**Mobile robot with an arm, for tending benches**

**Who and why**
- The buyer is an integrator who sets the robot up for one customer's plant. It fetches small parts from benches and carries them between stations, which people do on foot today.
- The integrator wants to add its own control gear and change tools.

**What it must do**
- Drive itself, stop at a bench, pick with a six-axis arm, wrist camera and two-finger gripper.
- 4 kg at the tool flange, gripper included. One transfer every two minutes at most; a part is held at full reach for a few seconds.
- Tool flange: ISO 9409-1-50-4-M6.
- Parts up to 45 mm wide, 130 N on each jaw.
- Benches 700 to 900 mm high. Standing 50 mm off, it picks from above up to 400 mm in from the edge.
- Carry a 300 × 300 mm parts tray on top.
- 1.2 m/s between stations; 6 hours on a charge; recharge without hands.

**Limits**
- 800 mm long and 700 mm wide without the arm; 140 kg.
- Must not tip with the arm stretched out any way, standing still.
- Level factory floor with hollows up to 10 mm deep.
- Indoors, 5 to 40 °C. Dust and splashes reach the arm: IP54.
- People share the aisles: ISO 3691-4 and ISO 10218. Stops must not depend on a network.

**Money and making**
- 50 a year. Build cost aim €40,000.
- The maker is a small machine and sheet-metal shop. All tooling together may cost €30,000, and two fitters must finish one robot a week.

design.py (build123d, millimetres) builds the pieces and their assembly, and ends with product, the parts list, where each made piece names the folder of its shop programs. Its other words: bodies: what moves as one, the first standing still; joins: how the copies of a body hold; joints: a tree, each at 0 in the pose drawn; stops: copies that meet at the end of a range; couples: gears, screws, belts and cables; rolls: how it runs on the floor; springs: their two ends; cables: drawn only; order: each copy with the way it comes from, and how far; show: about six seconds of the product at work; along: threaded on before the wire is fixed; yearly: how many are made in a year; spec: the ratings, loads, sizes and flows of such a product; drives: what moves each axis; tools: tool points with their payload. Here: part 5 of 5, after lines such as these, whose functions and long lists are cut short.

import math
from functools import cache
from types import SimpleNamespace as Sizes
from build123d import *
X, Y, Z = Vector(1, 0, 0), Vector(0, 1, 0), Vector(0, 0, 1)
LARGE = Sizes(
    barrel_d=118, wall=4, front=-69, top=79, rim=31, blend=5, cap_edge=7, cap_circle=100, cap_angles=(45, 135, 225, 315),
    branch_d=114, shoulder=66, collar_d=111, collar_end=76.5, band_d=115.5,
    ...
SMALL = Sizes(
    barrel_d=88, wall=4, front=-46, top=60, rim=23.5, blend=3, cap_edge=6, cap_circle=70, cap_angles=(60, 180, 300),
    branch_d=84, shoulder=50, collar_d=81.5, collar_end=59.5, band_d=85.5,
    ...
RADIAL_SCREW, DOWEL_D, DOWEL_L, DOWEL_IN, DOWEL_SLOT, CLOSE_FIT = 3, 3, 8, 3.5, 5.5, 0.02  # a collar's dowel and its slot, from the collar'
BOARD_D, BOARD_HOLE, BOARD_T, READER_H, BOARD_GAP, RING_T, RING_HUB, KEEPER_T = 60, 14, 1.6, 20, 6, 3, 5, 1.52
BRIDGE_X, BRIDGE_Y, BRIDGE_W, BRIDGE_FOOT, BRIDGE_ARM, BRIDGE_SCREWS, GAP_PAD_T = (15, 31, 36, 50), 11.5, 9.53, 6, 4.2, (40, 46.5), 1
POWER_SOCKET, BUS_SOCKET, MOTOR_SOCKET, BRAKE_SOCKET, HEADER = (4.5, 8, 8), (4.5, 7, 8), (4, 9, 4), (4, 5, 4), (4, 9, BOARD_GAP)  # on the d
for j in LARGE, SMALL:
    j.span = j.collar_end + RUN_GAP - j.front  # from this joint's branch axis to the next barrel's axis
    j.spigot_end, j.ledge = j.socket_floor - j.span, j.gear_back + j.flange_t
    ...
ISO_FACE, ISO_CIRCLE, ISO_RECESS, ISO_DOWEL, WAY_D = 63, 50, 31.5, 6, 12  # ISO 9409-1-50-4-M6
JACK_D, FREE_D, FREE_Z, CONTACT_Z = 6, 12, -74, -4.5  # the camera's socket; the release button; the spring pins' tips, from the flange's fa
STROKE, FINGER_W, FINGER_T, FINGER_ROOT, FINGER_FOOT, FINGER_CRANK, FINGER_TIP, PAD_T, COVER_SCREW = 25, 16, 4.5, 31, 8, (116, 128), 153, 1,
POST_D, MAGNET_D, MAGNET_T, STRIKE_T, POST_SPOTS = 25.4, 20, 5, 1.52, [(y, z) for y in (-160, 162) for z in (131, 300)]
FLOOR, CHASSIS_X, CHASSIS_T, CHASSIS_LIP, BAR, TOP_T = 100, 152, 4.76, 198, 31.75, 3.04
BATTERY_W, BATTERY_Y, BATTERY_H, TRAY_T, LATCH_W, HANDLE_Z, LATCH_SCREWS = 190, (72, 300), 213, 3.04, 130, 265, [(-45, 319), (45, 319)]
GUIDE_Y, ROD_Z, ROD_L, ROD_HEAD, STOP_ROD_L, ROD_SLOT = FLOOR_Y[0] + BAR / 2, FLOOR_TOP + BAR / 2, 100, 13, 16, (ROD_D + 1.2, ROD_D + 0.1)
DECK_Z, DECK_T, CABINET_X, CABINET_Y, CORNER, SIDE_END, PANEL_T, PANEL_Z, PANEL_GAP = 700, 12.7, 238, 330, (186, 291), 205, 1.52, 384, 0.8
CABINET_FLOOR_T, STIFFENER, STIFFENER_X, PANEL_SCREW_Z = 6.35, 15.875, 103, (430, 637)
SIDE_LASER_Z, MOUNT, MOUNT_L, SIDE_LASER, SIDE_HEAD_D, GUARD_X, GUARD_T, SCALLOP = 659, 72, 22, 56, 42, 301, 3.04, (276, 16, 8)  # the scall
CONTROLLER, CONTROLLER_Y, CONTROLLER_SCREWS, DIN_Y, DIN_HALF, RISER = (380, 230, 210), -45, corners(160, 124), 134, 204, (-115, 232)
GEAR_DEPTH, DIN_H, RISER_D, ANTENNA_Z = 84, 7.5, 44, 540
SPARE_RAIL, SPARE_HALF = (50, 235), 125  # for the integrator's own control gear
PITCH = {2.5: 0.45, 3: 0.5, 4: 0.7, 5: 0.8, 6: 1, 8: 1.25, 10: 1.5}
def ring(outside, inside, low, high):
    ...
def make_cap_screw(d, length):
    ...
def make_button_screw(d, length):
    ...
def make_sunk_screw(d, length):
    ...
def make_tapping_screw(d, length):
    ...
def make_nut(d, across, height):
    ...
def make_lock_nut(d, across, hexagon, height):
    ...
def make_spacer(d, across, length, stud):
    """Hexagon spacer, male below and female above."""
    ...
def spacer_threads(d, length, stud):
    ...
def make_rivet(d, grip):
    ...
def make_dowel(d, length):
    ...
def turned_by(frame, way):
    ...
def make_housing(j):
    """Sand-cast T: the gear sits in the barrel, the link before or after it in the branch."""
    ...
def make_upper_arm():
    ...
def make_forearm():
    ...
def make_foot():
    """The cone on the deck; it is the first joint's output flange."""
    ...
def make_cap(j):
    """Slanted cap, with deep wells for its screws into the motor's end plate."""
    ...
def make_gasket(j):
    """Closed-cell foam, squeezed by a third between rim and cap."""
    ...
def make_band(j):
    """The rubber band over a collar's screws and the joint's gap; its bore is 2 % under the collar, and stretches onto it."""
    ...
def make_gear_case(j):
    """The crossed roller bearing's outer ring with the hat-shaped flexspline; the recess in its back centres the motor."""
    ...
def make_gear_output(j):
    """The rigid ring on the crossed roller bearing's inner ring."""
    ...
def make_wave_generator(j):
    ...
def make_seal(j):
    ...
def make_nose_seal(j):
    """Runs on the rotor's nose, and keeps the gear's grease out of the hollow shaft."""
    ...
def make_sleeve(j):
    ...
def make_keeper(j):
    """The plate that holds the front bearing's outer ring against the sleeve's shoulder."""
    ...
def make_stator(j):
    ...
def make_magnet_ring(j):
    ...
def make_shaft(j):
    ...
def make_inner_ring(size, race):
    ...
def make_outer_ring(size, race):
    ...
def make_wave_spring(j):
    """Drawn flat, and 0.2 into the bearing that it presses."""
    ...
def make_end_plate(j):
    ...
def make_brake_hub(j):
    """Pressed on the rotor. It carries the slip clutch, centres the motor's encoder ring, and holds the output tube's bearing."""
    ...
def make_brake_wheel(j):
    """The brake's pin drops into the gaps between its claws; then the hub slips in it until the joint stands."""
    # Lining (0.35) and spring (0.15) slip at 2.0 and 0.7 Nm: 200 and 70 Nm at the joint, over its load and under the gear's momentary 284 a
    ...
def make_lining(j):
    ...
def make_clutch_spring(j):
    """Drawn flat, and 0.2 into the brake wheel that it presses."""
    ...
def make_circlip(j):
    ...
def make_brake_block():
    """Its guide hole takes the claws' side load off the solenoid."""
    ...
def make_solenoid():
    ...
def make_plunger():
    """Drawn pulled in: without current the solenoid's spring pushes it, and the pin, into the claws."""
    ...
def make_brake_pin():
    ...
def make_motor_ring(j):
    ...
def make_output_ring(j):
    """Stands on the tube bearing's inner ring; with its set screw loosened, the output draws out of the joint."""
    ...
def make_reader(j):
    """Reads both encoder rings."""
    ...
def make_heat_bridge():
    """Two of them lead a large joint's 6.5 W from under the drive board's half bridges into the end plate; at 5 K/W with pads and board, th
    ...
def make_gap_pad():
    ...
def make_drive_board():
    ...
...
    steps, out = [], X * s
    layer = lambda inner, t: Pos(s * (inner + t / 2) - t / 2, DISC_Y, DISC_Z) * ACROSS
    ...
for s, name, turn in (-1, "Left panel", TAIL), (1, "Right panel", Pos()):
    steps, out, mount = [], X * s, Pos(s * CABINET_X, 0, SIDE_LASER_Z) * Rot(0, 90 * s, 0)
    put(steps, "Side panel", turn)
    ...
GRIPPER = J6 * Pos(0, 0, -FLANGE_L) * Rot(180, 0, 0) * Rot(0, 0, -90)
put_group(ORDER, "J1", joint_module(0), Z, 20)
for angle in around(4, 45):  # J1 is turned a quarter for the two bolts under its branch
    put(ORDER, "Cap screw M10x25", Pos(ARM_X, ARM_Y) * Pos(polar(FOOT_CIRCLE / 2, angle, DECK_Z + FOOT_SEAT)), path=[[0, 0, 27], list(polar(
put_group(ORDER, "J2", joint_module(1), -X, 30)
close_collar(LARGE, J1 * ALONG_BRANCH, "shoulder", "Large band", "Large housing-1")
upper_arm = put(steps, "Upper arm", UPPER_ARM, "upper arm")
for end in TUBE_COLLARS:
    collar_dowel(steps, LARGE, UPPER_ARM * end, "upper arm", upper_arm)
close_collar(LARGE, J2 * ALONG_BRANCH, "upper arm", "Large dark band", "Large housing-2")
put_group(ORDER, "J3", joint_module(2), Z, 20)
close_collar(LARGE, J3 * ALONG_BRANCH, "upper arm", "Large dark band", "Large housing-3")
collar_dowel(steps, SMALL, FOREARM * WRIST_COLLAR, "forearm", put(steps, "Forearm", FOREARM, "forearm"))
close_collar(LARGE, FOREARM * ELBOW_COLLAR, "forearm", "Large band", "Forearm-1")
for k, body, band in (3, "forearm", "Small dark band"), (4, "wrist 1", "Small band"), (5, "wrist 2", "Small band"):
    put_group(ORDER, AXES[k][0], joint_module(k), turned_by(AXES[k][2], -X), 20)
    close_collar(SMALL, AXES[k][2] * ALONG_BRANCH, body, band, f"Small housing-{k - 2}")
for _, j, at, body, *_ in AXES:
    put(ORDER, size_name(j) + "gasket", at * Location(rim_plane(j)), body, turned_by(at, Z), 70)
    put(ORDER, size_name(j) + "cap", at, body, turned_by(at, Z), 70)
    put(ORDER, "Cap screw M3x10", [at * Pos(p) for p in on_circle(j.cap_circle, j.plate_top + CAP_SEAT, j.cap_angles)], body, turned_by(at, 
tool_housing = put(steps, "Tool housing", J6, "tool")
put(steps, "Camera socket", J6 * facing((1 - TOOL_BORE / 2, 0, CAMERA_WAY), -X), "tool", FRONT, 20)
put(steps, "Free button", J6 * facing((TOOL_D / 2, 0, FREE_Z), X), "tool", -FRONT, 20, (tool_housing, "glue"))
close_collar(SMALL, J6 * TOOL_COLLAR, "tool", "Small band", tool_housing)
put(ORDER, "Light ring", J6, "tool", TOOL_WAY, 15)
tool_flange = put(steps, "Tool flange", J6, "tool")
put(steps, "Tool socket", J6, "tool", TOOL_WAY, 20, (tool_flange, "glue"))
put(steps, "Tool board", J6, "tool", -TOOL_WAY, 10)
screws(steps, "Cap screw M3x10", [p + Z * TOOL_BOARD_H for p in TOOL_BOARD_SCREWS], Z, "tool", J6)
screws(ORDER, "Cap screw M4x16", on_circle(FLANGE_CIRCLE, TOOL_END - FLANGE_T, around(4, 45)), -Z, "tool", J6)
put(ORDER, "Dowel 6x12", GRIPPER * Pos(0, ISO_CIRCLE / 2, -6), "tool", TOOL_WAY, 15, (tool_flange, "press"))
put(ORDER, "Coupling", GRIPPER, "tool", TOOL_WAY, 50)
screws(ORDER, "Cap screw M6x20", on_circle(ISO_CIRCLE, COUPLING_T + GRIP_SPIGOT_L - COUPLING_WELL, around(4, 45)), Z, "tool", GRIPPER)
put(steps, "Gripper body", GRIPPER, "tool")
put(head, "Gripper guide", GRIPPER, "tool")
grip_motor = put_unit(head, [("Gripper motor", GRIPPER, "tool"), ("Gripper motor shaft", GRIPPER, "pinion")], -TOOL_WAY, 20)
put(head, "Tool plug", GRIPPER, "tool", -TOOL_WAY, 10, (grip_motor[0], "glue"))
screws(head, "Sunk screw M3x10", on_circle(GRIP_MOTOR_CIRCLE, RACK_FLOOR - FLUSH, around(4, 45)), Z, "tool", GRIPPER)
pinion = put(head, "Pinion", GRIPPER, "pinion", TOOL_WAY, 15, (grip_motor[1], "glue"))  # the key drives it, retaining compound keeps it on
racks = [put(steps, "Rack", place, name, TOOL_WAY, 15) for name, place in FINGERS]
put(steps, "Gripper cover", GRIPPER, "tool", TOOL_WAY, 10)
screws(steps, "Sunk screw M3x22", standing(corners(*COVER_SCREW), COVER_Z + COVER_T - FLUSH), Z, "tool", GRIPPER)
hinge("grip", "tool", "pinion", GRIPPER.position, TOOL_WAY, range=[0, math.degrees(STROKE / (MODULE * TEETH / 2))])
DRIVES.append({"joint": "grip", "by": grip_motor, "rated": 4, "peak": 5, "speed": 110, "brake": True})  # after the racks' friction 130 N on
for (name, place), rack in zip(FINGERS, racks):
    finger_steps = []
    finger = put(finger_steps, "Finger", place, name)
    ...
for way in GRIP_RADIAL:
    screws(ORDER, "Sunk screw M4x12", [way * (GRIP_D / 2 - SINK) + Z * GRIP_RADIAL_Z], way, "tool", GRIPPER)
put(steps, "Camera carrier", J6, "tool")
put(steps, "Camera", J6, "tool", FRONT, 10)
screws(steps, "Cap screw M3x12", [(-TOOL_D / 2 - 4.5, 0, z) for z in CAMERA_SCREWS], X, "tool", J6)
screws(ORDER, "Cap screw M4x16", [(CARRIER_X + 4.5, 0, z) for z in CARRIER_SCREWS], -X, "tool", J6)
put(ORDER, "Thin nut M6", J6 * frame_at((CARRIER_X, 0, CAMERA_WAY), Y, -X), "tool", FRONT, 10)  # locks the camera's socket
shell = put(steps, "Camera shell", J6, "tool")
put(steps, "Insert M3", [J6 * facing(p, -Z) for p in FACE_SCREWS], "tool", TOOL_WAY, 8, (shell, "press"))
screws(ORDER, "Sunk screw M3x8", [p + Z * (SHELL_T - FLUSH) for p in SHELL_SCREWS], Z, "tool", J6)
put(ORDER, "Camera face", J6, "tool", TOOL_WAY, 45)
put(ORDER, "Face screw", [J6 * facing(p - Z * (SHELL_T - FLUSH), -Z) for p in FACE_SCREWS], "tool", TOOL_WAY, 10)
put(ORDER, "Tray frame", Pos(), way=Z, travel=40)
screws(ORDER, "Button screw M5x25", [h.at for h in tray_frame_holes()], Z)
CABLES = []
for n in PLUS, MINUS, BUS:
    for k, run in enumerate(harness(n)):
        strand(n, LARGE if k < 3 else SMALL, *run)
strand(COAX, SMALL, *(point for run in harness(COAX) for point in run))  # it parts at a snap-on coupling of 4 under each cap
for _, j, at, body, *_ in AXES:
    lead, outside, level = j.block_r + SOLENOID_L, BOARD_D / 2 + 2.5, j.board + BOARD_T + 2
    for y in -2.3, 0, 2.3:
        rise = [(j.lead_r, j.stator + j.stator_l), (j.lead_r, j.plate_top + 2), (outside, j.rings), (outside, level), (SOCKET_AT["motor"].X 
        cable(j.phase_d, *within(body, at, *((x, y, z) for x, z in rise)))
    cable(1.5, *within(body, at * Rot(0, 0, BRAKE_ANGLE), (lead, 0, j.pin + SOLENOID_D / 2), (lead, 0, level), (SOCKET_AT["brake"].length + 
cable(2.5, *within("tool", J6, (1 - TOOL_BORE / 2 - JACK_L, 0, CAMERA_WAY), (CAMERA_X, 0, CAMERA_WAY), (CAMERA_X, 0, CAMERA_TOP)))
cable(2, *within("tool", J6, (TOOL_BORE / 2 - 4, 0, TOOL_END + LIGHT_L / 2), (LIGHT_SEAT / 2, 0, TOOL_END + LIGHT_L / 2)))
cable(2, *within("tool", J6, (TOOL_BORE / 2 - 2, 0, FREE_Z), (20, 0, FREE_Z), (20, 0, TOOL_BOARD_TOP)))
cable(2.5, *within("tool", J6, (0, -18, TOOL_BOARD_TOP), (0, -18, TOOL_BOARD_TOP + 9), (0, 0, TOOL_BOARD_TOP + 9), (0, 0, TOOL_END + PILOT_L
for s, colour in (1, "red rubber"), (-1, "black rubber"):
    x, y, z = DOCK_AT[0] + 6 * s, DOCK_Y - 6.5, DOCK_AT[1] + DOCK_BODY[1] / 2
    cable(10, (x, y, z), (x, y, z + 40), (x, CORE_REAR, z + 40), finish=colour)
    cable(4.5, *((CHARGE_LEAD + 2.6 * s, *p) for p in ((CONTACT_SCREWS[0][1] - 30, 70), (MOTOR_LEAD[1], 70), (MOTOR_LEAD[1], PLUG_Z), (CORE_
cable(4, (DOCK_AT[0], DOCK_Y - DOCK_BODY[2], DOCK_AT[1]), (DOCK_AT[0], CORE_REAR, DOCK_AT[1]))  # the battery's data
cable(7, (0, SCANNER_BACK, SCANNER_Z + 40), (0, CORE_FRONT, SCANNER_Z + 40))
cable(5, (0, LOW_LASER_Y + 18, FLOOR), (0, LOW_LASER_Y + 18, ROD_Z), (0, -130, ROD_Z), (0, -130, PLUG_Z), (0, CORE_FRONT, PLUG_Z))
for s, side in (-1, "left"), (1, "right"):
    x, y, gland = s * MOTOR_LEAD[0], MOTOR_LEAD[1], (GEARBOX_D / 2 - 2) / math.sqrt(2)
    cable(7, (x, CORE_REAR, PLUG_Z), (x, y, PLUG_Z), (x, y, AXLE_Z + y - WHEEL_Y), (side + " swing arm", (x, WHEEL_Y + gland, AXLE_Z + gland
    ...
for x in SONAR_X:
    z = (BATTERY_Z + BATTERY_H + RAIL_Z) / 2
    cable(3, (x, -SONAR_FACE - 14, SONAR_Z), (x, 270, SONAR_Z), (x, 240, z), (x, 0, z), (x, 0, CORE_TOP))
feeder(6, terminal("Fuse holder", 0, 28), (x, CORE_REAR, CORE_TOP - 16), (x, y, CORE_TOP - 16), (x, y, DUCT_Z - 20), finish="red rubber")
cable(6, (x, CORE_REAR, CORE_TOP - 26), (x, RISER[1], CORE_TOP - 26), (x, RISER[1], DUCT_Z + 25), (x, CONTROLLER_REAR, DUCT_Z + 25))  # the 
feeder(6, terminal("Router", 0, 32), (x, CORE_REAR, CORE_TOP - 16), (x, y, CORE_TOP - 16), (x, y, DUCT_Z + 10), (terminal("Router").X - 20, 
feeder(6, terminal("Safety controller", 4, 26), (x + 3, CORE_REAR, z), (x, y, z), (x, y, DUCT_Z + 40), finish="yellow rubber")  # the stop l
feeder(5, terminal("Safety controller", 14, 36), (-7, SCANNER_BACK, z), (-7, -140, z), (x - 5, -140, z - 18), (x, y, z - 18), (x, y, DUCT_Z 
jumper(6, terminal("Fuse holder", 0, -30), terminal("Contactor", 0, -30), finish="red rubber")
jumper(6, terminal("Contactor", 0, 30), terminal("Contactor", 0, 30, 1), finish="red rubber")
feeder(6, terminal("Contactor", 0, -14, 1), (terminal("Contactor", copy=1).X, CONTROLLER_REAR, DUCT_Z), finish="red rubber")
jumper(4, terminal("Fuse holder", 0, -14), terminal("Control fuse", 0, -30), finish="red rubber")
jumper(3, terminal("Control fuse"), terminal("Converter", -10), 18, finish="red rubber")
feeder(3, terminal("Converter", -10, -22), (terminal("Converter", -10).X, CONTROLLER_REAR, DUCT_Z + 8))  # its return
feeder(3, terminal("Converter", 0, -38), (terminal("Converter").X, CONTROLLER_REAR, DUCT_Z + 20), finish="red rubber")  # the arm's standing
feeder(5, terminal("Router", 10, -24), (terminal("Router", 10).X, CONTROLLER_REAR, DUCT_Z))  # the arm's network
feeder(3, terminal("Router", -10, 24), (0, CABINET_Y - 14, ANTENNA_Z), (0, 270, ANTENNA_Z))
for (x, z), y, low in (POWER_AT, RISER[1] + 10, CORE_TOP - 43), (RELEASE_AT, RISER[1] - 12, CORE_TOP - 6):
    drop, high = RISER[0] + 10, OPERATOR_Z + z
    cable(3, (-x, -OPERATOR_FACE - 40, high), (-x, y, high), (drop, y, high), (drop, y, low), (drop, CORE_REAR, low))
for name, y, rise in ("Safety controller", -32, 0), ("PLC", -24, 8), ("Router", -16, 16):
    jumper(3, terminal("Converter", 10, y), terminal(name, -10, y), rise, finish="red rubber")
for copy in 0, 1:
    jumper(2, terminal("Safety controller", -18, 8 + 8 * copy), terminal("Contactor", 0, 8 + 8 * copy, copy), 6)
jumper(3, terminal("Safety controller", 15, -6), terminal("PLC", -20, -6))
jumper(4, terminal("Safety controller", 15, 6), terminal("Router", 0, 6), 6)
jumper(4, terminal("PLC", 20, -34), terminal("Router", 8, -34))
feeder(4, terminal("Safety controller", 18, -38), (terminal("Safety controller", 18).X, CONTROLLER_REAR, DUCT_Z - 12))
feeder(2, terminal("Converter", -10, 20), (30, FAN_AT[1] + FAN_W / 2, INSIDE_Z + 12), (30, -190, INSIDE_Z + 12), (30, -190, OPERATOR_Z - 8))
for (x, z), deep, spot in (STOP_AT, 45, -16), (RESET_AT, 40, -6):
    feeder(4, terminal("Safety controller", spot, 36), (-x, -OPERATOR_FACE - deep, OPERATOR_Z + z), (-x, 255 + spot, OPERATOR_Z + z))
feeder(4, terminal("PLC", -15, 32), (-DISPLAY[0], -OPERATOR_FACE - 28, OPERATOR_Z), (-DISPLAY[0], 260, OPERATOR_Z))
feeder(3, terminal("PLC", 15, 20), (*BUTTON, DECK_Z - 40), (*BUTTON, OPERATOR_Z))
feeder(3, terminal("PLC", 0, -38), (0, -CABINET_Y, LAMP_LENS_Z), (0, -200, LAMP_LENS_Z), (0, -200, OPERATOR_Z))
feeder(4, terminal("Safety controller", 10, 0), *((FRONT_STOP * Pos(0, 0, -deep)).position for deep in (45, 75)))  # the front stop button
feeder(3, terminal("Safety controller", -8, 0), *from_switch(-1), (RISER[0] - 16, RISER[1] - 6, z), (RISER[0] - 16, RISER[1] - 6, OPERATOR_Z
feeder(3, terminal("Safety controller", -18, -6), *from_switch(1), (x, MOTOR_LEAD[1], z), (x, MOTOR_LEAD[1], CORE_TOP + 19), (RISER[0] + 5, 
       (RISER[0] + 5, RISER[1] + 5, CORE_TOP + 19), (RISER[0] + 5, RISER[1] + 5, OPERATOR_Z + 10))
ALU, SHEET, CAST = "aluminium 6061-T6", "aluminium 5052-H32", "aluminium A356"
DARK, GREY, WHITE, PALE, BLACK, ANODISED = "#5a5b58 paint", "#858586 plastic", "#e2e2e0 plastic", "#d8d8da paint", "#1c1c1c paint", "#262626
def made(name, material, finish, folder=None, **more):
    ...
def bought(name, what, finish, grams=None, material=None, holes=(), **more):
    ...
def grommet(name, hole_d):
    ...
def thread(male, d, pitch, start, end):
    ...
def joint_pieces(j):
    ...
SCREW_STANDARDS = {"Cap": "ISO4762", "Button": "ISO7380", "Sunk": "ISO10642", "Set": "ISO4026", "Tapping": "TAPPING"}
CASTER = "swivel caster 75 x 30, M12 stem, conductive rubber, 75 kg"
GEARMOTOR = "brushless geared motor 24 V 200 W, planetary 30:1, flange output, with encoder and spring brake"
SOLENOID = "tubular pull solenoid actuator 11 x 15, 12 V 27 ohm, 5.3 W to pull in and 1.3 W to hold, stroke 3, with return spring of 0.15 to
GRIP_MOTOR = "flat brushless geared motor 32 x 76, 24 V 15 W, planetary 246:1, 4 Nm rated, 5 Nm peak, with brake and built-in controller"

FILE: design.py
PIECES = {name: spec for entry in [
    *joint_pieces(LARGE), *joint_pieces(SMALL),
    made("Foot", ALU, "#85807b paint"), made("Upper arm", CAST, DARK), made("Forearm", CAST, DARK), made("Brake block", ALU, "aluminium"), made("Brake pin", "phosphor bronze", "bronze"),
    made("Drive board", "FR4", "green plastic"), made("Heat bridge", ALU, "aluminium"), made("Tool housing", ALU, "#858586 paint"), made("Tool flange", ALU, "aluminium"), made("Camera carrier", ALU, "aluminium"),
    made("Camera shell", "PA12", GREY), made("Camera face", "PA12", WHITE), made("Coupling", ALU, "aluminium"), made("Gripper body", ALU, BLACK), made("Gripper guide", ALU, ANODISED),
    made("Gripper cover", ALU, ANODISED), made("Pinion", "alloy steel 42CrMo4", "steel"), made("Rack", "steel C45", "steel"), made("Finger", ALU, "#8c8c8c paint"), made("Pad", "rubber NBR", "#707070 rubber"),
    made("Chassis", SHEET, "aluminium"), made("Shelf", SHEET, "aluminium"), made("Battery tray", SHEET, "aluminium"), made("Battery latch", "mild steel S235", "zinc steel"), made("Rail", ALU, "aluminium"),
    made("Top plate", SHEET, "aluminium"), made("Swing arm", ALU, "aluminium"), made("Pivot bush", "phosphor bronze", "bronze"), made("Pivot", "steel C45", "blackened steel"), made("Spring seat", ALU, "aluminium"),
    made("Drive spring", "spring steel", "steel"), made("Spring bracket", ALU, "aluminium"), made("Rim", ALU, "aluminium"), made("Rim ring", ALU, "aluminium"),
    made("Socket bracket", SHEET, "aluminium"), made("Rod steady", "acetal (POM)", "white plastic"), made("Panel rose", ALU, "aluminium"), made("Cover post", ALU, "aluminium"), made("Strike", "mild steel S235", "zinc steel"),
    made("Slot floor", SHEET, BLACK), made("Slot wall", SHEET, BLACK), made("Slot ceiling", SHEET, BLACK), made("Scanner plate", SHEET, "aluminium"), made("Bumper guide", ALU, "aluminium"),
    made("Bumper bracket", "mild steel S235", "blackened steel"), made("Bumper spring", "spring steel", "steel"), made("Bumper top", "ABS", "black plastic"), made("Bumper", "ABS", WHITE),
    made("Front cover", "ABS", WHITE), made("Rear cover", "ABS", WHITE), made("Battery door", "ABS", WHITE), made("Left corner", "ABS", WHITE), made("Right corner", "ABS", WHITE), made("Corner rib", "PETG", WHITE),
    made("Left cover", "ABS", WHITE), made("Right cover", "ABS", WHITE),
    made("Cover rib", "PETG", WHITE), made("Door rib", "PETG", WHITE), made("Sonar bezel", "PA12", "black plastic"), made("Disc backing", "acrylic", "#7fa6ff plastic"), made("Diffuser", "acrylic", "#7fa6ff plastic"),
    made("Light disc", "ABS", WHITE), made("Cabinet floor", SHEET, "aluminium"), made("Deck", ALU, "#dedee0 paint"), made("Tray frame", ALU, "#85807b paint"), made("Column", ALU, "aluminium"), made("Stiffener", ALU, "aluminium"),
    made("Front panel", SHEET, PALE), made("Rear panel", SHEET, PALE), made("Side panel", SHEET, PALE), made("Laser mount", "PA12", WHITE),
    made("Laser guard", SHEET, "#707072 paint"), made("Lamp hood", "PA12", "black plastic"), made("Operator panel", "PA12", "dark grey plastic"),
    bought("Camera socket", "coaxial bulkhead jack, M6 body", "brass", 5, "brass", threads=thread(True, JACK_D, PITCH[JACK_D], 0, JACK_L)), bought("Free button", "sealed flush push button 12 mm", "#707072 plastic", 5),
    bought("Tool socket", "spring pin connector, 4 way, 24 V 2 A and bus", "black plastic", 4), bought("Tool plug", "contact ring target, 4 way, 24 V 2 A and bus", "black plastic", 3),
    bought("Gap pad", f"insulating thermal gap pad, {GAP_PAD_T} thick, 5 W/mK", "grey rubber", 0.4),
    bought("Solenoid", SOLENOID, "steel", 8), bought("Plunger", SOLENOID, "steel", 1, "steel"),
    bought("Power socket", "keyed socket and plug, 2 way, 48 V 15 A, 30 A peak", "yellow plastic", 0.8), bought("Bus socket", "keyed socket and plug, 6 way, 2 A", "black plastic", 0.5),
    bought("Motor socket", "keyed socket and plug, 3 way, 15 A, 30 A peak", "white plastic", 0.5), bought("Brake socket", "keyed socket and plug, 2 way, 2 A", "white plastic", 0.2), bought("Encoder header", "board-to-board header, 6 way", "black plastic", 0.5),
    bought("Light ring", "LED status ring 86 x 6, 24 V 1 W", "#b8c8ff plastic", 8), bought("Tool board", "tool input and output module, 24 V 1.5 A", "green plastic", 25),
    bought("Camera", "colour camera 5 megapixel with lens and ring light, pictures and 24 V 3 W by one coaxial cable", "black plastic", 95, holes=camera_holes()),
    bought("Gripper motor", GRIP_MOTOR, "steel", 320, holes=grip_motor_holes()), bought("Gripper motor shaft", GRIP_MOTOR, "steel", 6, "steel"),
    bought("Gearmotor", GEARMOTOR, "black paint", 3100, holes=gearmotor_holes()), bought("Gearmotor output", GEARMOTOR, "steel", 700, "steel", hub_holes()),
    bought("Tyre", "foam-filled non-marking tyre 200 x 50, for a 4 inch split rim", "grey rubber", 900, "rubber NR"),
    bought("Caster stem", CASTER, "zinc steel", 110, "steel", threads=thread(True, 12, 1.75, FLOOR + 22, FLOOR)), bought("Caster fork", CASTER, "#4a4a4a paint", 260, "steel"), bought("Caster wheel", CASTER, "#8c98a4 plastic", 180),
    bought("Battery", "LiFePO4 battery 25.6 V 72 Ah with protection circuit, thermistor and fuse", "#2a2a2c paint", 19000), bought("Battery socket", "floating blind-mate connector, 2 pole 120 A, and 4 signal pins", "black plastic", 60),
    bought("Core unit", "navigation computer with gyroscope, two 24 V 30 A wheel amplifiers, and two safety relays in their supply and the brakes'", "#3a3a3c paint", 4500),
    bought("Safety scanner", "safety laser scanner 270 degrees, 24 V 8 W", "#3c3c3c plastic", 1200, holes=scanner_holes()), bought("Low laser", "2D laser scanner 4 m, 24 V 4 W", "#14145a plastic", 250, holes=low_laser_holes()),
    bought("Side laser", "2D laser scanner 4 m, flat, 24 V 4 W", "black plastic", 200, holes=side_laser_holes()), bought("Sonar", "ultrasonic transducer 16 mm, 40 kHz", "steel", 6),
    grommet("Shelf grommet", GROMMET_HOLE), grommet("Side grommet", GROMMET_HOLE), grommet("Riser grommet", RISER_D), grommet("Deck grommet", RISER_D),
    bought("Proximity switch", "inductive proximity switch M8 x 1, 24 V, 2 mm", "steel", 15, threads=thread(True, 8, 1, 0, 36)), bought("Charge contacts", "charging contact block, 2 pole 30 A", "copper", 260),
    bought("LED ring", "LED ring 169 mm, 24 V 4 W", "white plastic", 25), bought("Lamp", "blue LED spot 18 mm, 24 V 2 W", "#1818c8 plastic", 12),
    bought("Arm controller", "robot controller, standing 24 V in, and 22 to 60 V DC in with soft start; 48 V 1300 W peak out, with brake resistor", "#3a3a3c paint", 13000),
    bought("Fan", "fan 80 x 25, 24 V 3 W, 40 m3/h through its filter", "black plastic", 90),
    bought("DIN rail", f"DIN rail TH 35-7.5, {2 * DIN_HALF} long", "zinc steel", 135, "steel"), bought("Spare DIN rail", f"DIN rail TH 35-7.5, {2 * SPARE_HALF} long", "zinc steel", 83, "steel"), bought("End clamp", "DIN rail end clamp", "grey plastic", 15), bought("Fan guard", "fan guard 80 with filter mat", "zinc steel", 20, "steel"),
    bought("Control fuse", "DIN rail fuse holder with 10 A fuse", "white plastic", 60), bought("Antenna", "puck antenna, Wi-Fi and 4G, M22 stud", PALE, 60, threads=thread(True, 22, 1, 0, -14)),
    bought("Fuse holder", "DIN rail fuse holder with 63 A fuse", "white plastic", 180), bought("Contactor", "DC contactor 80 A, coil 24 V", "grey plastic", 520),
    bought("Converter", "DC converter 24 V to regulated 24 V 240 W", "aluminium", 760), bought("Safety controller", "programmable safety controller 24 V 6 W", "yellow plastic", 350),
    bought("PLC", "PLC 24 V 7 W", "black plastic", 390), bought("Router", "industrial router 4G and Wi-Fi, 24 V 6 W", "blue paint", 420), bought("Display", "operator display 3.5 inch, 24 V 3 W", "black plastic", 160),
    bought("Stop button", "emergency stop button 22 mm, two channels", "red plastic", 45, threads=thread(True, 22, 1, 0, -22)), bought("Push button", "flush push button 22 mm", "#707072 paint", 35, threads=thread(True, 22, 1, 0, -22)),
    bought("Panel nut", "panel nut M22 x 1", "steel", 6, "steel", threads=thread(False, 22, 1, 0, 3)),
    *(bought(name, f"ISO 7379 shoulder screw 8 x {length:g}, M6", "blackened steel", None, "steel", threads=thread(True, 6, 1, -length, -length - 11)) for name, length in (("Guide screw", ROD_L), ("Stop screw", STOP_ROD_L))),
    *(bought(f"Spacer M{d}x{length}", f"hexagon spacer M{d} x {length}, male and female", "brass", None, "brass", threads=spacer_threads(d, length, stud)) for d, length, stud in ((2.5, 20, 5), (2.5, 6, 6), (4, 65, 6), (4, 55, 8))),
    {name: {"bought": what} for name, what in (("Rivet", f"RIVET 5x{CHASSIS_T + TRAY_T:g}"), ("Magnet", f"MAGNET {MAGNET_D}x{MAGNET_T}"), ("Thin nut M6", "ISO4035 M6"), ("Thin nut M8", "ISO4035 M8x1"), ("Insert M3", "INSERT M3x5"), ("Insert M4", "INSERT M4x8"),
                                               ("Dowel 6x16", "ISO2338 6x16"), ("Dowel 6x12", "ISO2338 6x12"), ("Dowel 3x8", "ISO2338 3x8"))},
    {f"Lock nut M{d}": {"bought": f"ISO10511 M{d}"} for d in (3, 4, 6, 10, 12)}, bought("Wide washer", "ISO 7093 washer for M10", "zinc steel", None, "steel"),
    {name: {"bought": f"{SCREW_STANDARDS[name.split()[0]]} {name.split()[2]}"} for name in PLACES if name.split()[0] in SCREW_STANDARDS and " screw " in name},
    bought("Sunk screw M5x25", "ISO10642 M5x25", "#dedee0 paint"), bought("Button screw M5x10", "ISO7380 M5x10", PALE), bought("Face screw", "ISO10642 M3x8", PALE),
    bought("Sunk screw M3x22", "ISO10642 M3x22", "stainless steel"),
] for name, spec in entry.items()}


def placed(piece, name):
    return [piece.moved(place) for place in PLACES[name]]


if __name__ == "__main__":
    assembly = Compound(children=[
        *placed(make_chassis(), "Chassis"),  # Chassis
        *placed(make_shelf(), "Shelf"),  # Shelf
        *placed(make_grommet(GROMMET_HOLE, GROMMET_HOLE - 4, TRAY_T), "Shelf grommet"),  # Shelf grommet
        *placed(make_grommet(GROMMET_HOLE, GROMMET_HOLE - 4, CHASSIS_T), "Side grommet"),  # Side grommet
        *placed(make_rivet(5, CHASSIS_T + TRAY_T), "Rivet"),  # Rivet
        *placed(make_cover_post(), "Cover post"),  # Cover post
        *placed(ring(MAGNET_D, 0, 0, MAGNET_T), "Magnet"),  # Magnet
        *placed(make_cap_screw(6, 16), "Cap screw M6x16"),  # Cap screw M6x16
        *placed(make_left_corner(), "Left corner"),  # Left corner
        *placed(make_corner_rib(), "Corner rib"),  # Corner rib
        *placed(ring(5, 4, -8, 0), "Insert M4"),  # Insert M4
        *placed(make_cap_screw(4, 12), "Cap screw M4x12"),  # Cap screw M4x12
        *placed(make_right_corner(), "Right corner"),  # Right corner
        *placed(make_caster_stem(), "Caster stem"),  # Caster stem
        *placed(make_caster_fork(), "Caster fork"),  # Caster fork
        *placed(make_caster_wheel(), "Caster wheel"),  # Caster wheel
        *placed(make_lock_nut(12, 18, 10.8, 14.4), "Lock nut M12"),  # Lock nut M12
        *placed(make_shoulder_screw(STOP_ROD_L), "Stop screw"),  # Stop screw
        *placed(make_nut(6, 10, 3), "Thin nut M6"),  # Thin nut M6
        *placed(make_swing_arm(), "Swing arm"),  # Swing arm
        *placed(make_pivot_bush(), "Pivot bush"),  # Pivot bush
        *placed(make_pivot(), "Pivot"),  # Pivot
        *placed(make_spring_seat(), "Spring seat"),  # Spring seat
        *placed(make_gearmotor(), "Gearmotor"),  # Gearmotor
        *placed(make_gearmotor_output(), "Gearmotor output"),  # Gearmotor output
        *placed(make_cap_screw(6, 30), "Cap screw M6x30"),  # Cap screw M6x30
        *placed(make_wide_washer(), "Wide washer"),  # Wide washer
        *placed(make_cap_screw(10, 50), "Cap screw M10x50"),  # Cap screw M10x50
        *placed(make_lock_nut(10, 16, 8.4, 11.4), "Lock nut M10"),  # Lock nut M10
        *placed(make_drive_spring(), "Drive spring"),  # Drive spring
        *placed(make_spring_bracket(), "Spring bracket"),  # Spring bracket
        *placed(make_cap_screw(6, 20), "Cap screw M6x20"),  # Cap screw M6x20
        *placed(make_lock_nut(6, 10, 5.2, 7), "Lock nut M6"),  # Lock nut M6
        *placed(make_rim(), "Rim"),  # Rim
        *placed(make_tyre(), "Tyre"),  # Tyre
        *placed(make_rim_ring(), "Rim ring"),  # Rim ring
        *placed(make_button_screw(5, 12), "Button screw M5x12"),  # Button screw M5x12
        *placed(make_core(), "Core unit"),  # Core unit
        *placed(make_cap_screw(3, 8), "Cap screw M3x8"),  # Cap screw M3x8
        *placed(make_socket_bracket(), "Socket bracket"),  # Socket bracket
        *placed(make_battery_socket(), "Battery socket"),  # Battery socket
        *placed(make_charge_contacts(), "Charge contacts"),  # Charge contacts
        *placed(make_battery_tray(), "Battery tray"),  # Battery tray
        *placed(make_sunk_screw(3, 8), "Sunk screw M3x8"),  # Sunk screw M3x8
        *placed(make_low_laser(), "Low laser"),  # Low laser
        *placed(make_bumper_guide(), "Bumper guide"),  # Bumper guide
        *placed(make_bumper_switch(), "Proximity switch"),  # Proximity switch
        *placed(make_nut(8, 13, 4), "Thin nut M8"),  # Thin nut M8
        *placed(make_rod_steady(), "Rod steady"),  # Rod steady
        *placed(make_cap_screw(4, 30), "Cap screw M4x30"),  # Cap screw M4x30
        *placed(make_spacer(4, 7, 65, 6), "Spacer M4x65"),  # Spacer M4x65
        *placed(make_slot_floor(), "Slot floor"),  # Slot floor
        *placed(make_spacer(4, 7, 55, 8), "Spacer M4x55"),  # Spacer M4x55
        *placed(make_slot_wall(), "Slot wall"),  # Slot wall
        *placed(make_slot_ceiling(), "Slot ceiling"),  # Slot ceiling
        *placed(make_cap_screw(4, 8), "Cap screw M4x8"),  # Cap screw M4x8
        *placed(make_bumper_spring(), "Bumper spring"),  # Bumper spring
        *placed(make_bumper(), "Bumper"),  # Bumper
        *placed(make_bumper_top(), "Bumper top"),  # Bumper top
        *placed(make_bumper_bracket(), "Bumper bracket"),  # Bumper bracket
        *placed(make_sunk_screw(4, 16), "Sunk screw M4x16"),  # Sunk screw M4x16
        *placed(make_lock_nut(4, 7, 3.2, 5), "Lock nut M4"),  # Lock nut M4
        *placed(make_shoulder_screw(ROD_L), "Guide screw"),  # Guide screw
        *placed(make_rail(), "Rail"),  # Rail
        *placed(make_top_plate(), "Top plate"),  # Top plate
        *placed(make_sunk_screw(3, 10), "Sunk screw M3x10"),  # Sunk screw M3x10
        *placed(make_scanner(), "Safety scanner"),  # Safety scanner
        *placed(make_scanner_plate(), "Scanner plate"),  # Scanner plate
        *placed(make_sunk_screw(5, 12), "Sunk screw M5x12"),  # Sunk screw M5x12

        *placed(make_cabinet_floor(), "Cabinet floor"),  # Cabinet floor
        *placed(make_column(), "Column"),  # Column
        *placed(make_front_panel(), "Front panel"),  # Front panel
        *placed(make_stiffener(), "Stiffener"),  # Stiffener
        *placed(make_lamp_hood(), "Lamp hood"),  # Lamp hood
        *placed(make_lamp(), "Lamp"),  # Lamp
        *placed(make_tapping_screw(2.9, 9.5), "Tapping screw 2.9x9.5"),  # Tapping screw 2.9x9.5
        *placed(make_rear_panel(), "Rear panel"),  # Rear panel
        *placed(make_operator_panel(), "Operator panel"),  # Operator panel
        *placed(make_display(), "Display"),  # Display
        *placed(make_button_screw(3, 12), "Button screw M3x12"),  # Button screw M3x12
        *placed(make_lock_nut(3, 5.5, 2.4, 4), "Lock nut M3"),  # Lock nut M3
        *placed(make_antenna(), "Antenna"),  # Antenna
        *placed(make_nut(22, 26, 3), "Panel nut"),  # Panel nut
        *placed(make_stop_button(), "Stop button"),  # Stop button
        *placed(make_button(), "Push button"),  # Push button
        *placed(make_sunk_screw(5, 16), "Sunk screw M5x16"),  # Sunk screw M5x16
        *placed(make_cap_screw(8, 20), "Cap screw M8x20"),  # Cap screw M8x20
        *placed(make_controller(), "Arm controller"),  # Arm controller
        *placed(make_cap_screw(5, 8), "Cap screw M5x8"),  # Cap screw M5x8
        *placed(make_grommet(RISER_D, RISER_D - 4, CABINET_FLOOR_T + TOP_T), "Riser grommet"),  # Riser grommet
        *placed(make_fan(), "Fan"),  # Fan
        *placed(make_fan_guard(), "Fan guard"),  # Fan guard
        *placed(make_din_rail(), "DIN rail"),  # DIN rail
        *placed(make_din_rail(SPARE_HALF, [(x - SPARE_RAIL[0], y) for x, y in SPARE_SCREWS]), "Spare DIN rail"),  # Spare DIN rail
        *placed(make_button_screw(4, 6), "Button screw M4x6"),  # Button screw M4x6
        *placed(make_rail_unit("End clamp"), "End clamp"),  # End clamp
        *placed(make_rail_unit("Control fuse"), "Control fuse"),  # Control fuse
        *placed(make_rail_unit("Fuse holder"), "Fuse holder"),  # Fuse holder
        *placed(make_rail_unit("Contactor"), "Contactor"),  # Contactor
        *placed(make_rail_unit("Converter"), "Converter"),  # Converter
        *placed(make_rail_unit("Safety controller"), "Safety controller"),  # Safety controller
        *placed(make_rail_unit("PLC"), "PLC"),  # PLC
        *placed(make_rail_unit("Router"), "Router"),  # Router
        *placed(make_deck(), "Deck"),  # Deck
        *placed(make_grommet(RISER_D, RISER_D - 4, DECK_T), "Deck grommet"),  # Deck grommet
        *placed(make_dowel(6, 16), "Dowel 6x16"),  # Dowel 6x16
        *placed(make_sunk_screw(5, 25), "Sunk screw M5x25"),  # Sunk screw M5x25
        *placed(make_front_cover(), "Front cover"),  # Front cover
        *placed(make_cover_rib(), "Cover rib"),  # Cover rib
        *placed(make_rear_cover(), "Rear cover"),  # Rear cover
        *placed(make_sonar_bezel(), "Sonar bezel"),  # Sonar bezel
        *placed(make_sonar(), "Sonar"),  # Sonar
        *placed(make_battery(), "Battery"),  # Battery
        *placed(make_battery_latch(), "Battery latch"),  # Battery latch
        *placed(make_battery_door(), "Battery door"),  # Battery door
        *placed(make_door_rib(), "Door rib"),  # Door rib
        *placed(make_left_cover(), "Left cover"),  # Left cover
        *placed(make_disc_backing(), "Disc backing"),  # Disc backing
        *placed(make_diffuser(), "Diffuser"),  # Diffuser
        *placed(make_led_ring(), "LED ring"),  # LED ring
        *placed(make_light_disc(), "Light disc"),  # Light disc
        *placed(make_strike(), "Strike"),  # Strike
        *placed(make_right_cover(), "Right cover"),  # Right cover
        *placed(make_side_panel(), "Side panel"),  # Side panel
        *placed(make_laser_mount(), "Laser mount"),  # Laser mount
        *placed(make_side_laser(), "Side laser"),  # Side laser
        *placed(make_laser_guard(), "Laser guard"),  # Laser guard
        *placed(make_button_screw(3, 16), "Button screw M3x16"),  # Button screw M3x16
        *placed(make_panel_rose(), "Panel rose"),  # Panel rose
        *placed(make_button_screw(5, 10), "Button screw M5x10"),  # Button screw M5x10
        *placed(make_sleeve(LARGE), "Large sleeve"),  # Large sleeve
        *placed(make_dowel(DOWEL_D, DOWEL_L), "Dowel 3x8"),  # Dowel 3x8
        *placed(make_stator(LARGE), "Large stator"),  # Large stator
        *placed(make_shaft(LARGE), "Large shaft"),  # Large shaft
        *placed(make_magnet_ring(LARGE), "Large magnet ring"),  # Large magnet ring
        *placed(make_outer_ring(LARGE.bearing, LARGE.race_d), "Large bearing outer"),  # Large bearing outer
        *placed(make_inner_ring(LARGE.bearing, LARGE.race_d), "Large bearing inner"),  # Large bearing inner
        *placed(make_keeper(LARGE), "Large keeper"),  # Large keeper
        *placed(make_button_screw(3, 6), "Button screw M3x6"),  # Button screw M3x6
        *placed(make_gear_case(LARGE), "Large gear case"),  # Large gear case
        *placed(make_gear_output(LARGE), "Large gear output"),  # Large gear output
        *placed(make_wave_generator(LARGE), "Large wave generator"),  # Large wave generator
        *placed(make_housing(LARGE), "Large housing"),  # Large housing
        *placed(make_cap_screw(4, 40), "Cap screw M4x40"),  # Cap screw M4x40
        *placed(make_seal(LARGE), "Large seal"),  # Large seal
        *placed(make_wave_spring(LARGE), "Large wave spring"),  # Large wave spring
        *placed(make_end_plate(LARGE), "Large end plate"),  # Large end plate
        *placed(make_lead_grommet(LARGE), "Large lead grommet"),  # Large lead grommet
        *placed(make_brake_hub(LARGE), "Large brake hub"),  # Large brake hub
        *placed(make_lining(LARGE), "Large lining"),  # Large lining
        *placed(make_cap_screw(3, 10), "Cap screw M3x10"),  # Cap screw M3x10
        *placed(make_brake_wheel(LARGE), "Large brake wheel"),  # Large brake wheel
        *placed(make_clutch_spring(LARGE), "Large clutch spring"),  # Large clutch spring
        *placed(make_circlip(LARGE), "Large circlip"),  # Large circlip
        *placed(make_motor_ring(LARGE), "Large motor ring"),  # Large motor ring
        *placed(make_outer_ring(LARGE.tube_bearing, LARGE.tube_race), "Large tube bearing outer"),  # Large tube bearing outer
        *placed(make_inner_ring(LARGE.tube_bearing, LARGE.tube_race), "Large tube bearing inner"),  # Large tube bearing inner
        *placed(make_brake_block(), "Brake block"),  # Brake block
        *placed(make_solenoid(), "Solenoid"),  # Solenoid
        *placed(make_plunger(), "Plunger"),  # Plunger
        *placed(make_brake_pin(), "Brake pin"),  # Brake pin
        *placed(make_cap_screw(2.5, 20), "Cap screw M2.5x20"),  # Cap screw M2.5x20
        *placed(make_foot(), "Foot"),  # Foot
        *placed(make_output_tube(LARGE), "Large output tube"),  # Large output tube
        *placed(make_nose_seal(LARGE), "Large nose seal"),  # Large nose seal
        *placed(make_output_ring(LARGE), "Large output ring"),  # Large output ring
        *placed(make_set_screw(2.5, 3), "Set screw M2.5x3"),  # Set screw M2.5x3
        *placed(make_spacer(2.5, 4.5, READER_H, 5), "Spacer M2.5x20"),  # Spacer M2.5x20
        *placed(make_reader(LARGE), "Large encoder reader"),  # Large encoder reader
        *placed(make_spacer(2.5, 4.5, 6, 6), "Spacer M2.5x6"),  # Spacer M2.5x6
        *placed(make_heat_bridge(), "Heat bridge"),  # Heat bridge
        *placed(make_gap_pad(), "Gap pad"),  # Gap pad
        *placed(make_drive_board(), "Drive board"),  # Drive board
        *placed(make_socket(POWER_SOCKET), "Power socket"),  # Power socket
        *placed(make_socket(BUS_SOCKET), "Bus socket"),  # Bus socket
        *placed(make_socket(BRAKE_SOCKET), "Brake socket"),  # Brake socket
        *placed(make_socket(MOTOR_SOCKET), "Motor socket"),  # Motor socket
        *placed(make_socket(HEADER), "Encoder header"),  # Encoder header
        *placed(make_cap_screw(2.5, 6), "Cap screw M2.5x6"),  # Cap screw M2.5x6
        *placed(make_cap_screw(10, 25), "Cap screw M10x25"),  # Cap screw M10x25
        *placed(make_flange(LARGE), "Large flange"),  # Large flange
        *placed(make_band(LARGE), "Large band"),  # Large band
        *placed(make_upper_arm(), "Upper arm"),  # Upper arm
        *placed(make_band(LARGE), "Large dark band"),  # Large dark band
        *placed(make_forearm(), "Forearm"),  # Forearm
        *placed(make_sleeve(SMALL), "Small sleeve"),  # Small sleeve
        *placed(make_stator(SMALL), "Small stator"),  # Small stator
        *placed(make_shaft(SMALL), "Small shaft"),  # Small shaft
        *placed(make_magnet_ring(SMALL), "Small magnet ring"),  # Small magnet ring
        *placed(make_outer_ring(SMALL.bearing, SMALL.race_d), "Small bearing outer"),  # Small bearing outer
        *placed(make_inner_ring(SMALL.bearing, SMALL.race_d), "Small bearing inner"),  # Small bearing inner
        *placed(make_keeper(SMALL), "Small keeper"),  # Small keeper
        *placed(make_button_screw(2.5, 6), "Button screw M2.5x6"),  # Button screw M2.5x6
        *placed(make_gear_case(SMALL), "Small gear case"),  # Small gear case
        *placed(make_gear_output(SMALL), "Small gear output"),  # Small gear output
        *placed(make_wave_generator(SMALL), "Small wave generator"),  # Small wave generator
        *placed(make_housing(SMALL), "Small housing"),  # Small housing
        *placed(make_cap_screw(3, 30), "Cap screw M3x30"),  # Cap screw M3x30
        *placed(make_seal(SMALL), "Small seal"),  # Small seal
        *placed(make_wave_spring(SMALL), "Small wave spring"),  # Small wave spring
        *placed(make_end_plate(SMALL), "Small end plate"),  # Small end plate
        *placed(make_lead_grommet(SMALL), "Small lead grommet"),  # Small lead grommet
        *placed(make_brake_hub(SMALL), "Small brake hub"),  # Small brake hub
        *placed(make_lining(SMALL), "Small lining"),  # Small lining
        *placed(make_cap_screw(2.5, 10), "Cap screw M2.5x10"),  # Cap screw M2.5x10
        *placed(make_brake_wheel(SMALL), "Small brake wheel"),  # Small brake wheel
        *placed(make_clutch_spring(SMALL), "Small clutch spring"),  # Small clutch spring
        *placed(make_circlip(SMALL), "Small circlip"),  # Small circlip
        *placed(make_motor_ring(SMALL), "Small motor ring"),  # Small motor ring
        *placed(make_outer_ring(SMALL.tube_bearing, SMALL.tube_race), "Small tube bearing outer"),  # Small tube bearing outer
        *placed(make_inner_ring(SMALL.tube_bearing, SMALL.tube_race), "Small tube bearing inner"),  # Small tube bearing inner
        *placed(make_flange(SMALL), "Small flange"),  # Small flange
        *placed(make_output_tube(SMALL), "Small output tube"),  # Small output tube
        *placed(make_nose_seal(SMALL), "Small nose seal"),  # Small nose seal
        *placed(make_cap_screw(3, 12), "Cap screw M3x12"),  # Cap screw M3x12
        *placed(make_output_ring(SMALL), "Small output ring"),  # Small output ring
        *placed(make_reader(SMALL), "Small encoder reader"),  # Small encoder reader
        *placed(make_band(SMALL), "Small dark band"),  # Small dark band
        *placed(make_band(SMALL), "Small band"),  # Small band
        *placed(make_gasket(LARGE), "Large gasket"),  # Large gasket
        *placed(make_cap(LARGE), "Large cap"),  # Large cap
        *placed(make_gasket(SMALL), "Small gasket"),  # Small gasket
        *placed(make_cap(SMALL), "Small cap"),  # Small cap
        *placed(make_tool_housing(), "Tool housing"),  # Tool housing
        *placed(make_camera_socket(), "Camera socket"),  # Camera socket
        *placed(make_free_button(), "Free button"),  # Free button
        *placed(make_light_ring(), "Light ring"),  # Light ring
        *placed(make_tool_flange(), "Tool flange"),  # Tool flange
        *placed(make_tool_socket(), "Tool socket"),  # Tool socket
        *placed(make_tool_board(), "Tool board"),  # Tool board
        *placed(make_cap_screw(4, 16), "Cap screw M4x16"),  # Cap screw M4x16
        *placed(make_dowel(6, 12), "Dowel 6x12"),  # Dowel 6x12
        *placed(make_coupling(), "Coupling"),  # Coupling
        *placed(make_grip_body(), "Gripper body"),  # Gripper body
        *placed(make_grip_guide(), "Gripper guide"),  # Gripper guide
        *placed(make_grip_motor(), "Gripper motor"),  # Gripper motor
        *placed(make_grip_shaft(), "Gripper motor shaft"),  # Gripper motor shaft
        *placed(make_tool_plug(), "Tool plug"),  # Tool plug
        *placed(make_pinion(), "Pinion"),  # Pinion
        *placed(make_rack(), "Rack"),  # Rack
        *placed(make_grip_cover(), "Gripper cover"),  # Gripper cover
        *placed(make_sunk_screw(3, 22), "Sunk screw M3x22"),  # Sunk screw M3x22
        *placed(make_finger(), "Finger"),  # Finger

        *placed(make_pad(), "Pad"),  # Pad
        *placed(make_cap_screw(3, 14), "Cap screw M3x14"),  # Cap screw M3x14
        *placed(make_sunk_screw(4, 12), "Sunk screw M4x12"),  # Sunk screw M4x12
        *placed(make_camera_carrier(), "Camera carrier"),  # Camera carrier
        *placed(make_camera(), "Camera"),  # Camera
        *placed(make_camera_shell(), "Camera shell"),  # Camera shell
        *placed(ring(4, 3, -5, 0), "Insert M3"),  # Insert M3
        *placed(make_camera_face(), "Camera face"),  # Camera face
        *placed(make_sunk_screw(3, 8), "Face screw"),  # Face screw
        *placed(make_tray_frame(), "Tray frame"),  # Tray frame
        *placed(make_button_screw(5, 25), "Button screw M5x25"),  # Button screw M5x25
    ])

product = {
    "name": "Mobile manipulator with a six-axis arm",
    "yearly": 50,
    "pieces": PIECES,
    "bodies": BODIES,
    "joins": JOINS,
    "joints": JOINTS,
    "stops": STOPS,
    "couples": COUPLES,
    "springs": SPRINGS,
    "drives": DRIVES,
    "tools": [{"on": "Tool flange-1", "at": list(GRIPPER.position), "payload_kg": 4}],
    "rolls": {"along": [0, -1, 0], "wheels": [["left wheel", "Tyre-1"], ["right wheel", "Tyre-2"], *([f"caster {k} wheel", f"Caster wheel-{k}"] for k in (1, 2, 3, 4))]},
    # Rails:
    #   25.6 V, 72 Ah from the battery (protection, thermistor, fuse) by its socket to the core unit, 110 A at most, 25 mm2; the charge contacts feed it through the core, 30 A.
    #   25.6 V, 63 A from the core's payload outlet through the fuse and two contactors in series to the arm controller, and back by a lead of its own; 10 mm2.
    #   24 V, 10 A from the converter, behind the 10 A control fuse: safety controller, PLC, router, fan, lamp, display, and the arm controller's computer. It stands through a stop.
    #   48 V, 5 A as a rule and 27 A peak, from the arm controller from drive board to drive board and on to the tool board; 2.5 mm2 up to J3, then 1 mm2.
    #   24 V, 1 A of the standing supply in the bus cable: by a diode it keeps each drive board's logic and brake, and the tool board's inputs, alive without the 48 V.
    #   On each drive board 12 V, 0.6 A (gate drivers, brake) and 3.3 V, 0.2 A (controller, encoders); on the tool board 24 V, 1.5 A.
    # Drivers and inputs:
    #   J1 to J6: motor on its drive board's three half bridges by its three wires (large 9.5 A rated and 18 A peak, small 3.5 and 7);
    #     brake solenoid on its low-side switch by the brake lead, fully on to pull in, one joint after another, then pulsed to half; both encoders on the header under the board.
    #   Gripper motor with its brake: the tool board, by the spring pins in the flange. Light ring and free button: the tool board, each by its own lead.
    #   Camera: the arm controller, by the coaxial cable, which carries its pictures and its supply.
    #   Wheel motors with encoders and brakes: the core's two amplifiers (10 A rated, 30 A peak), each by an orange hybrid cable.
    #   Scanner's data, low laser, side lasers, bumper switches, sonars, LED rings, power button and wheel brake release: the core, each by its own cable.
    #   Switches at the swing arms' upper stops: the safety controller, each by its own cable. It lets the arm unfold only when both are on.
    #   Both stop buttons (two channels each), reset and the scanner's safety outputs: the safety controller, each by its own cable. It has the drives brake, then drops both
    #     contactors, and by the yellow stop loop both of the core's safety relays, which cut the wheel amplifiers and let the wheel brakes fall in.
    #     The loop brings back the relays' state and the core's own stop (bumper, side lasers). No stop goes by the network. It lets either the base or the arm move.
    #   After a stop the free button lifts the pins on the standing supply; with no supply at all, a joint is forced round against its slip clutch.
    #   Deck button, lamp and display: the PLC. Fan: the converter. Core, PLC, arm controller and the antenna outside the metal cabinet: the router.
    "cables": CABLES,
    "order": ORDER,
    "show": [{"move": {"roll": 500}, "seconds": 1.2},
             {"move": {"J1": 50, "J2": 25, "J3": 10, "J4": 7, "J6": 50}, "seconds": 1.1},
             {"move": {"grip": 75}, "seconds": 0.8},
             {"move": {"J1": -40, "J2": -5, "J3": 5, "J4": 10, "J5": -45, "J6": -40}, "seconds": 1.2},
             {"move": {"J1": 10, "J2": -12, "J3": 58, "J4": -4, "J5": 0, "J6": 0}, "seconds": 1},
             {"move": {"grip": 0}, "seconds": 0.8},
             {"move": {"J1": 0, "J2": 0, "J3": 0, "J4": 0}, "seconds": 0.9}],
    # The mass is the sum of the base (62 kg), the arm (22.6), its controller (13) and the gripper (1), with an estimate of 25 for the cabinet.
    "spec": {"grams": 124000, "size": [2 * GUARD_X, None, None], "volts": 25.6, "mates": [["Tool flange-1", f"PCD {ISO_CIRCLE}"]],
             "loads": [{"on": "Finger-1", "newtons": 160, "way": list(turned_by(GRIPPER, X)), "at": list((GRIPPER * Pos(STROKE + PAD_T, 0, FINGER_TIP - 5)).position)}],
             "work": [{"drive": "grip", "by": "motor", "out": "finger 1", "travel": STROKE, "newtons": 130, "rated": 4000}]},
}
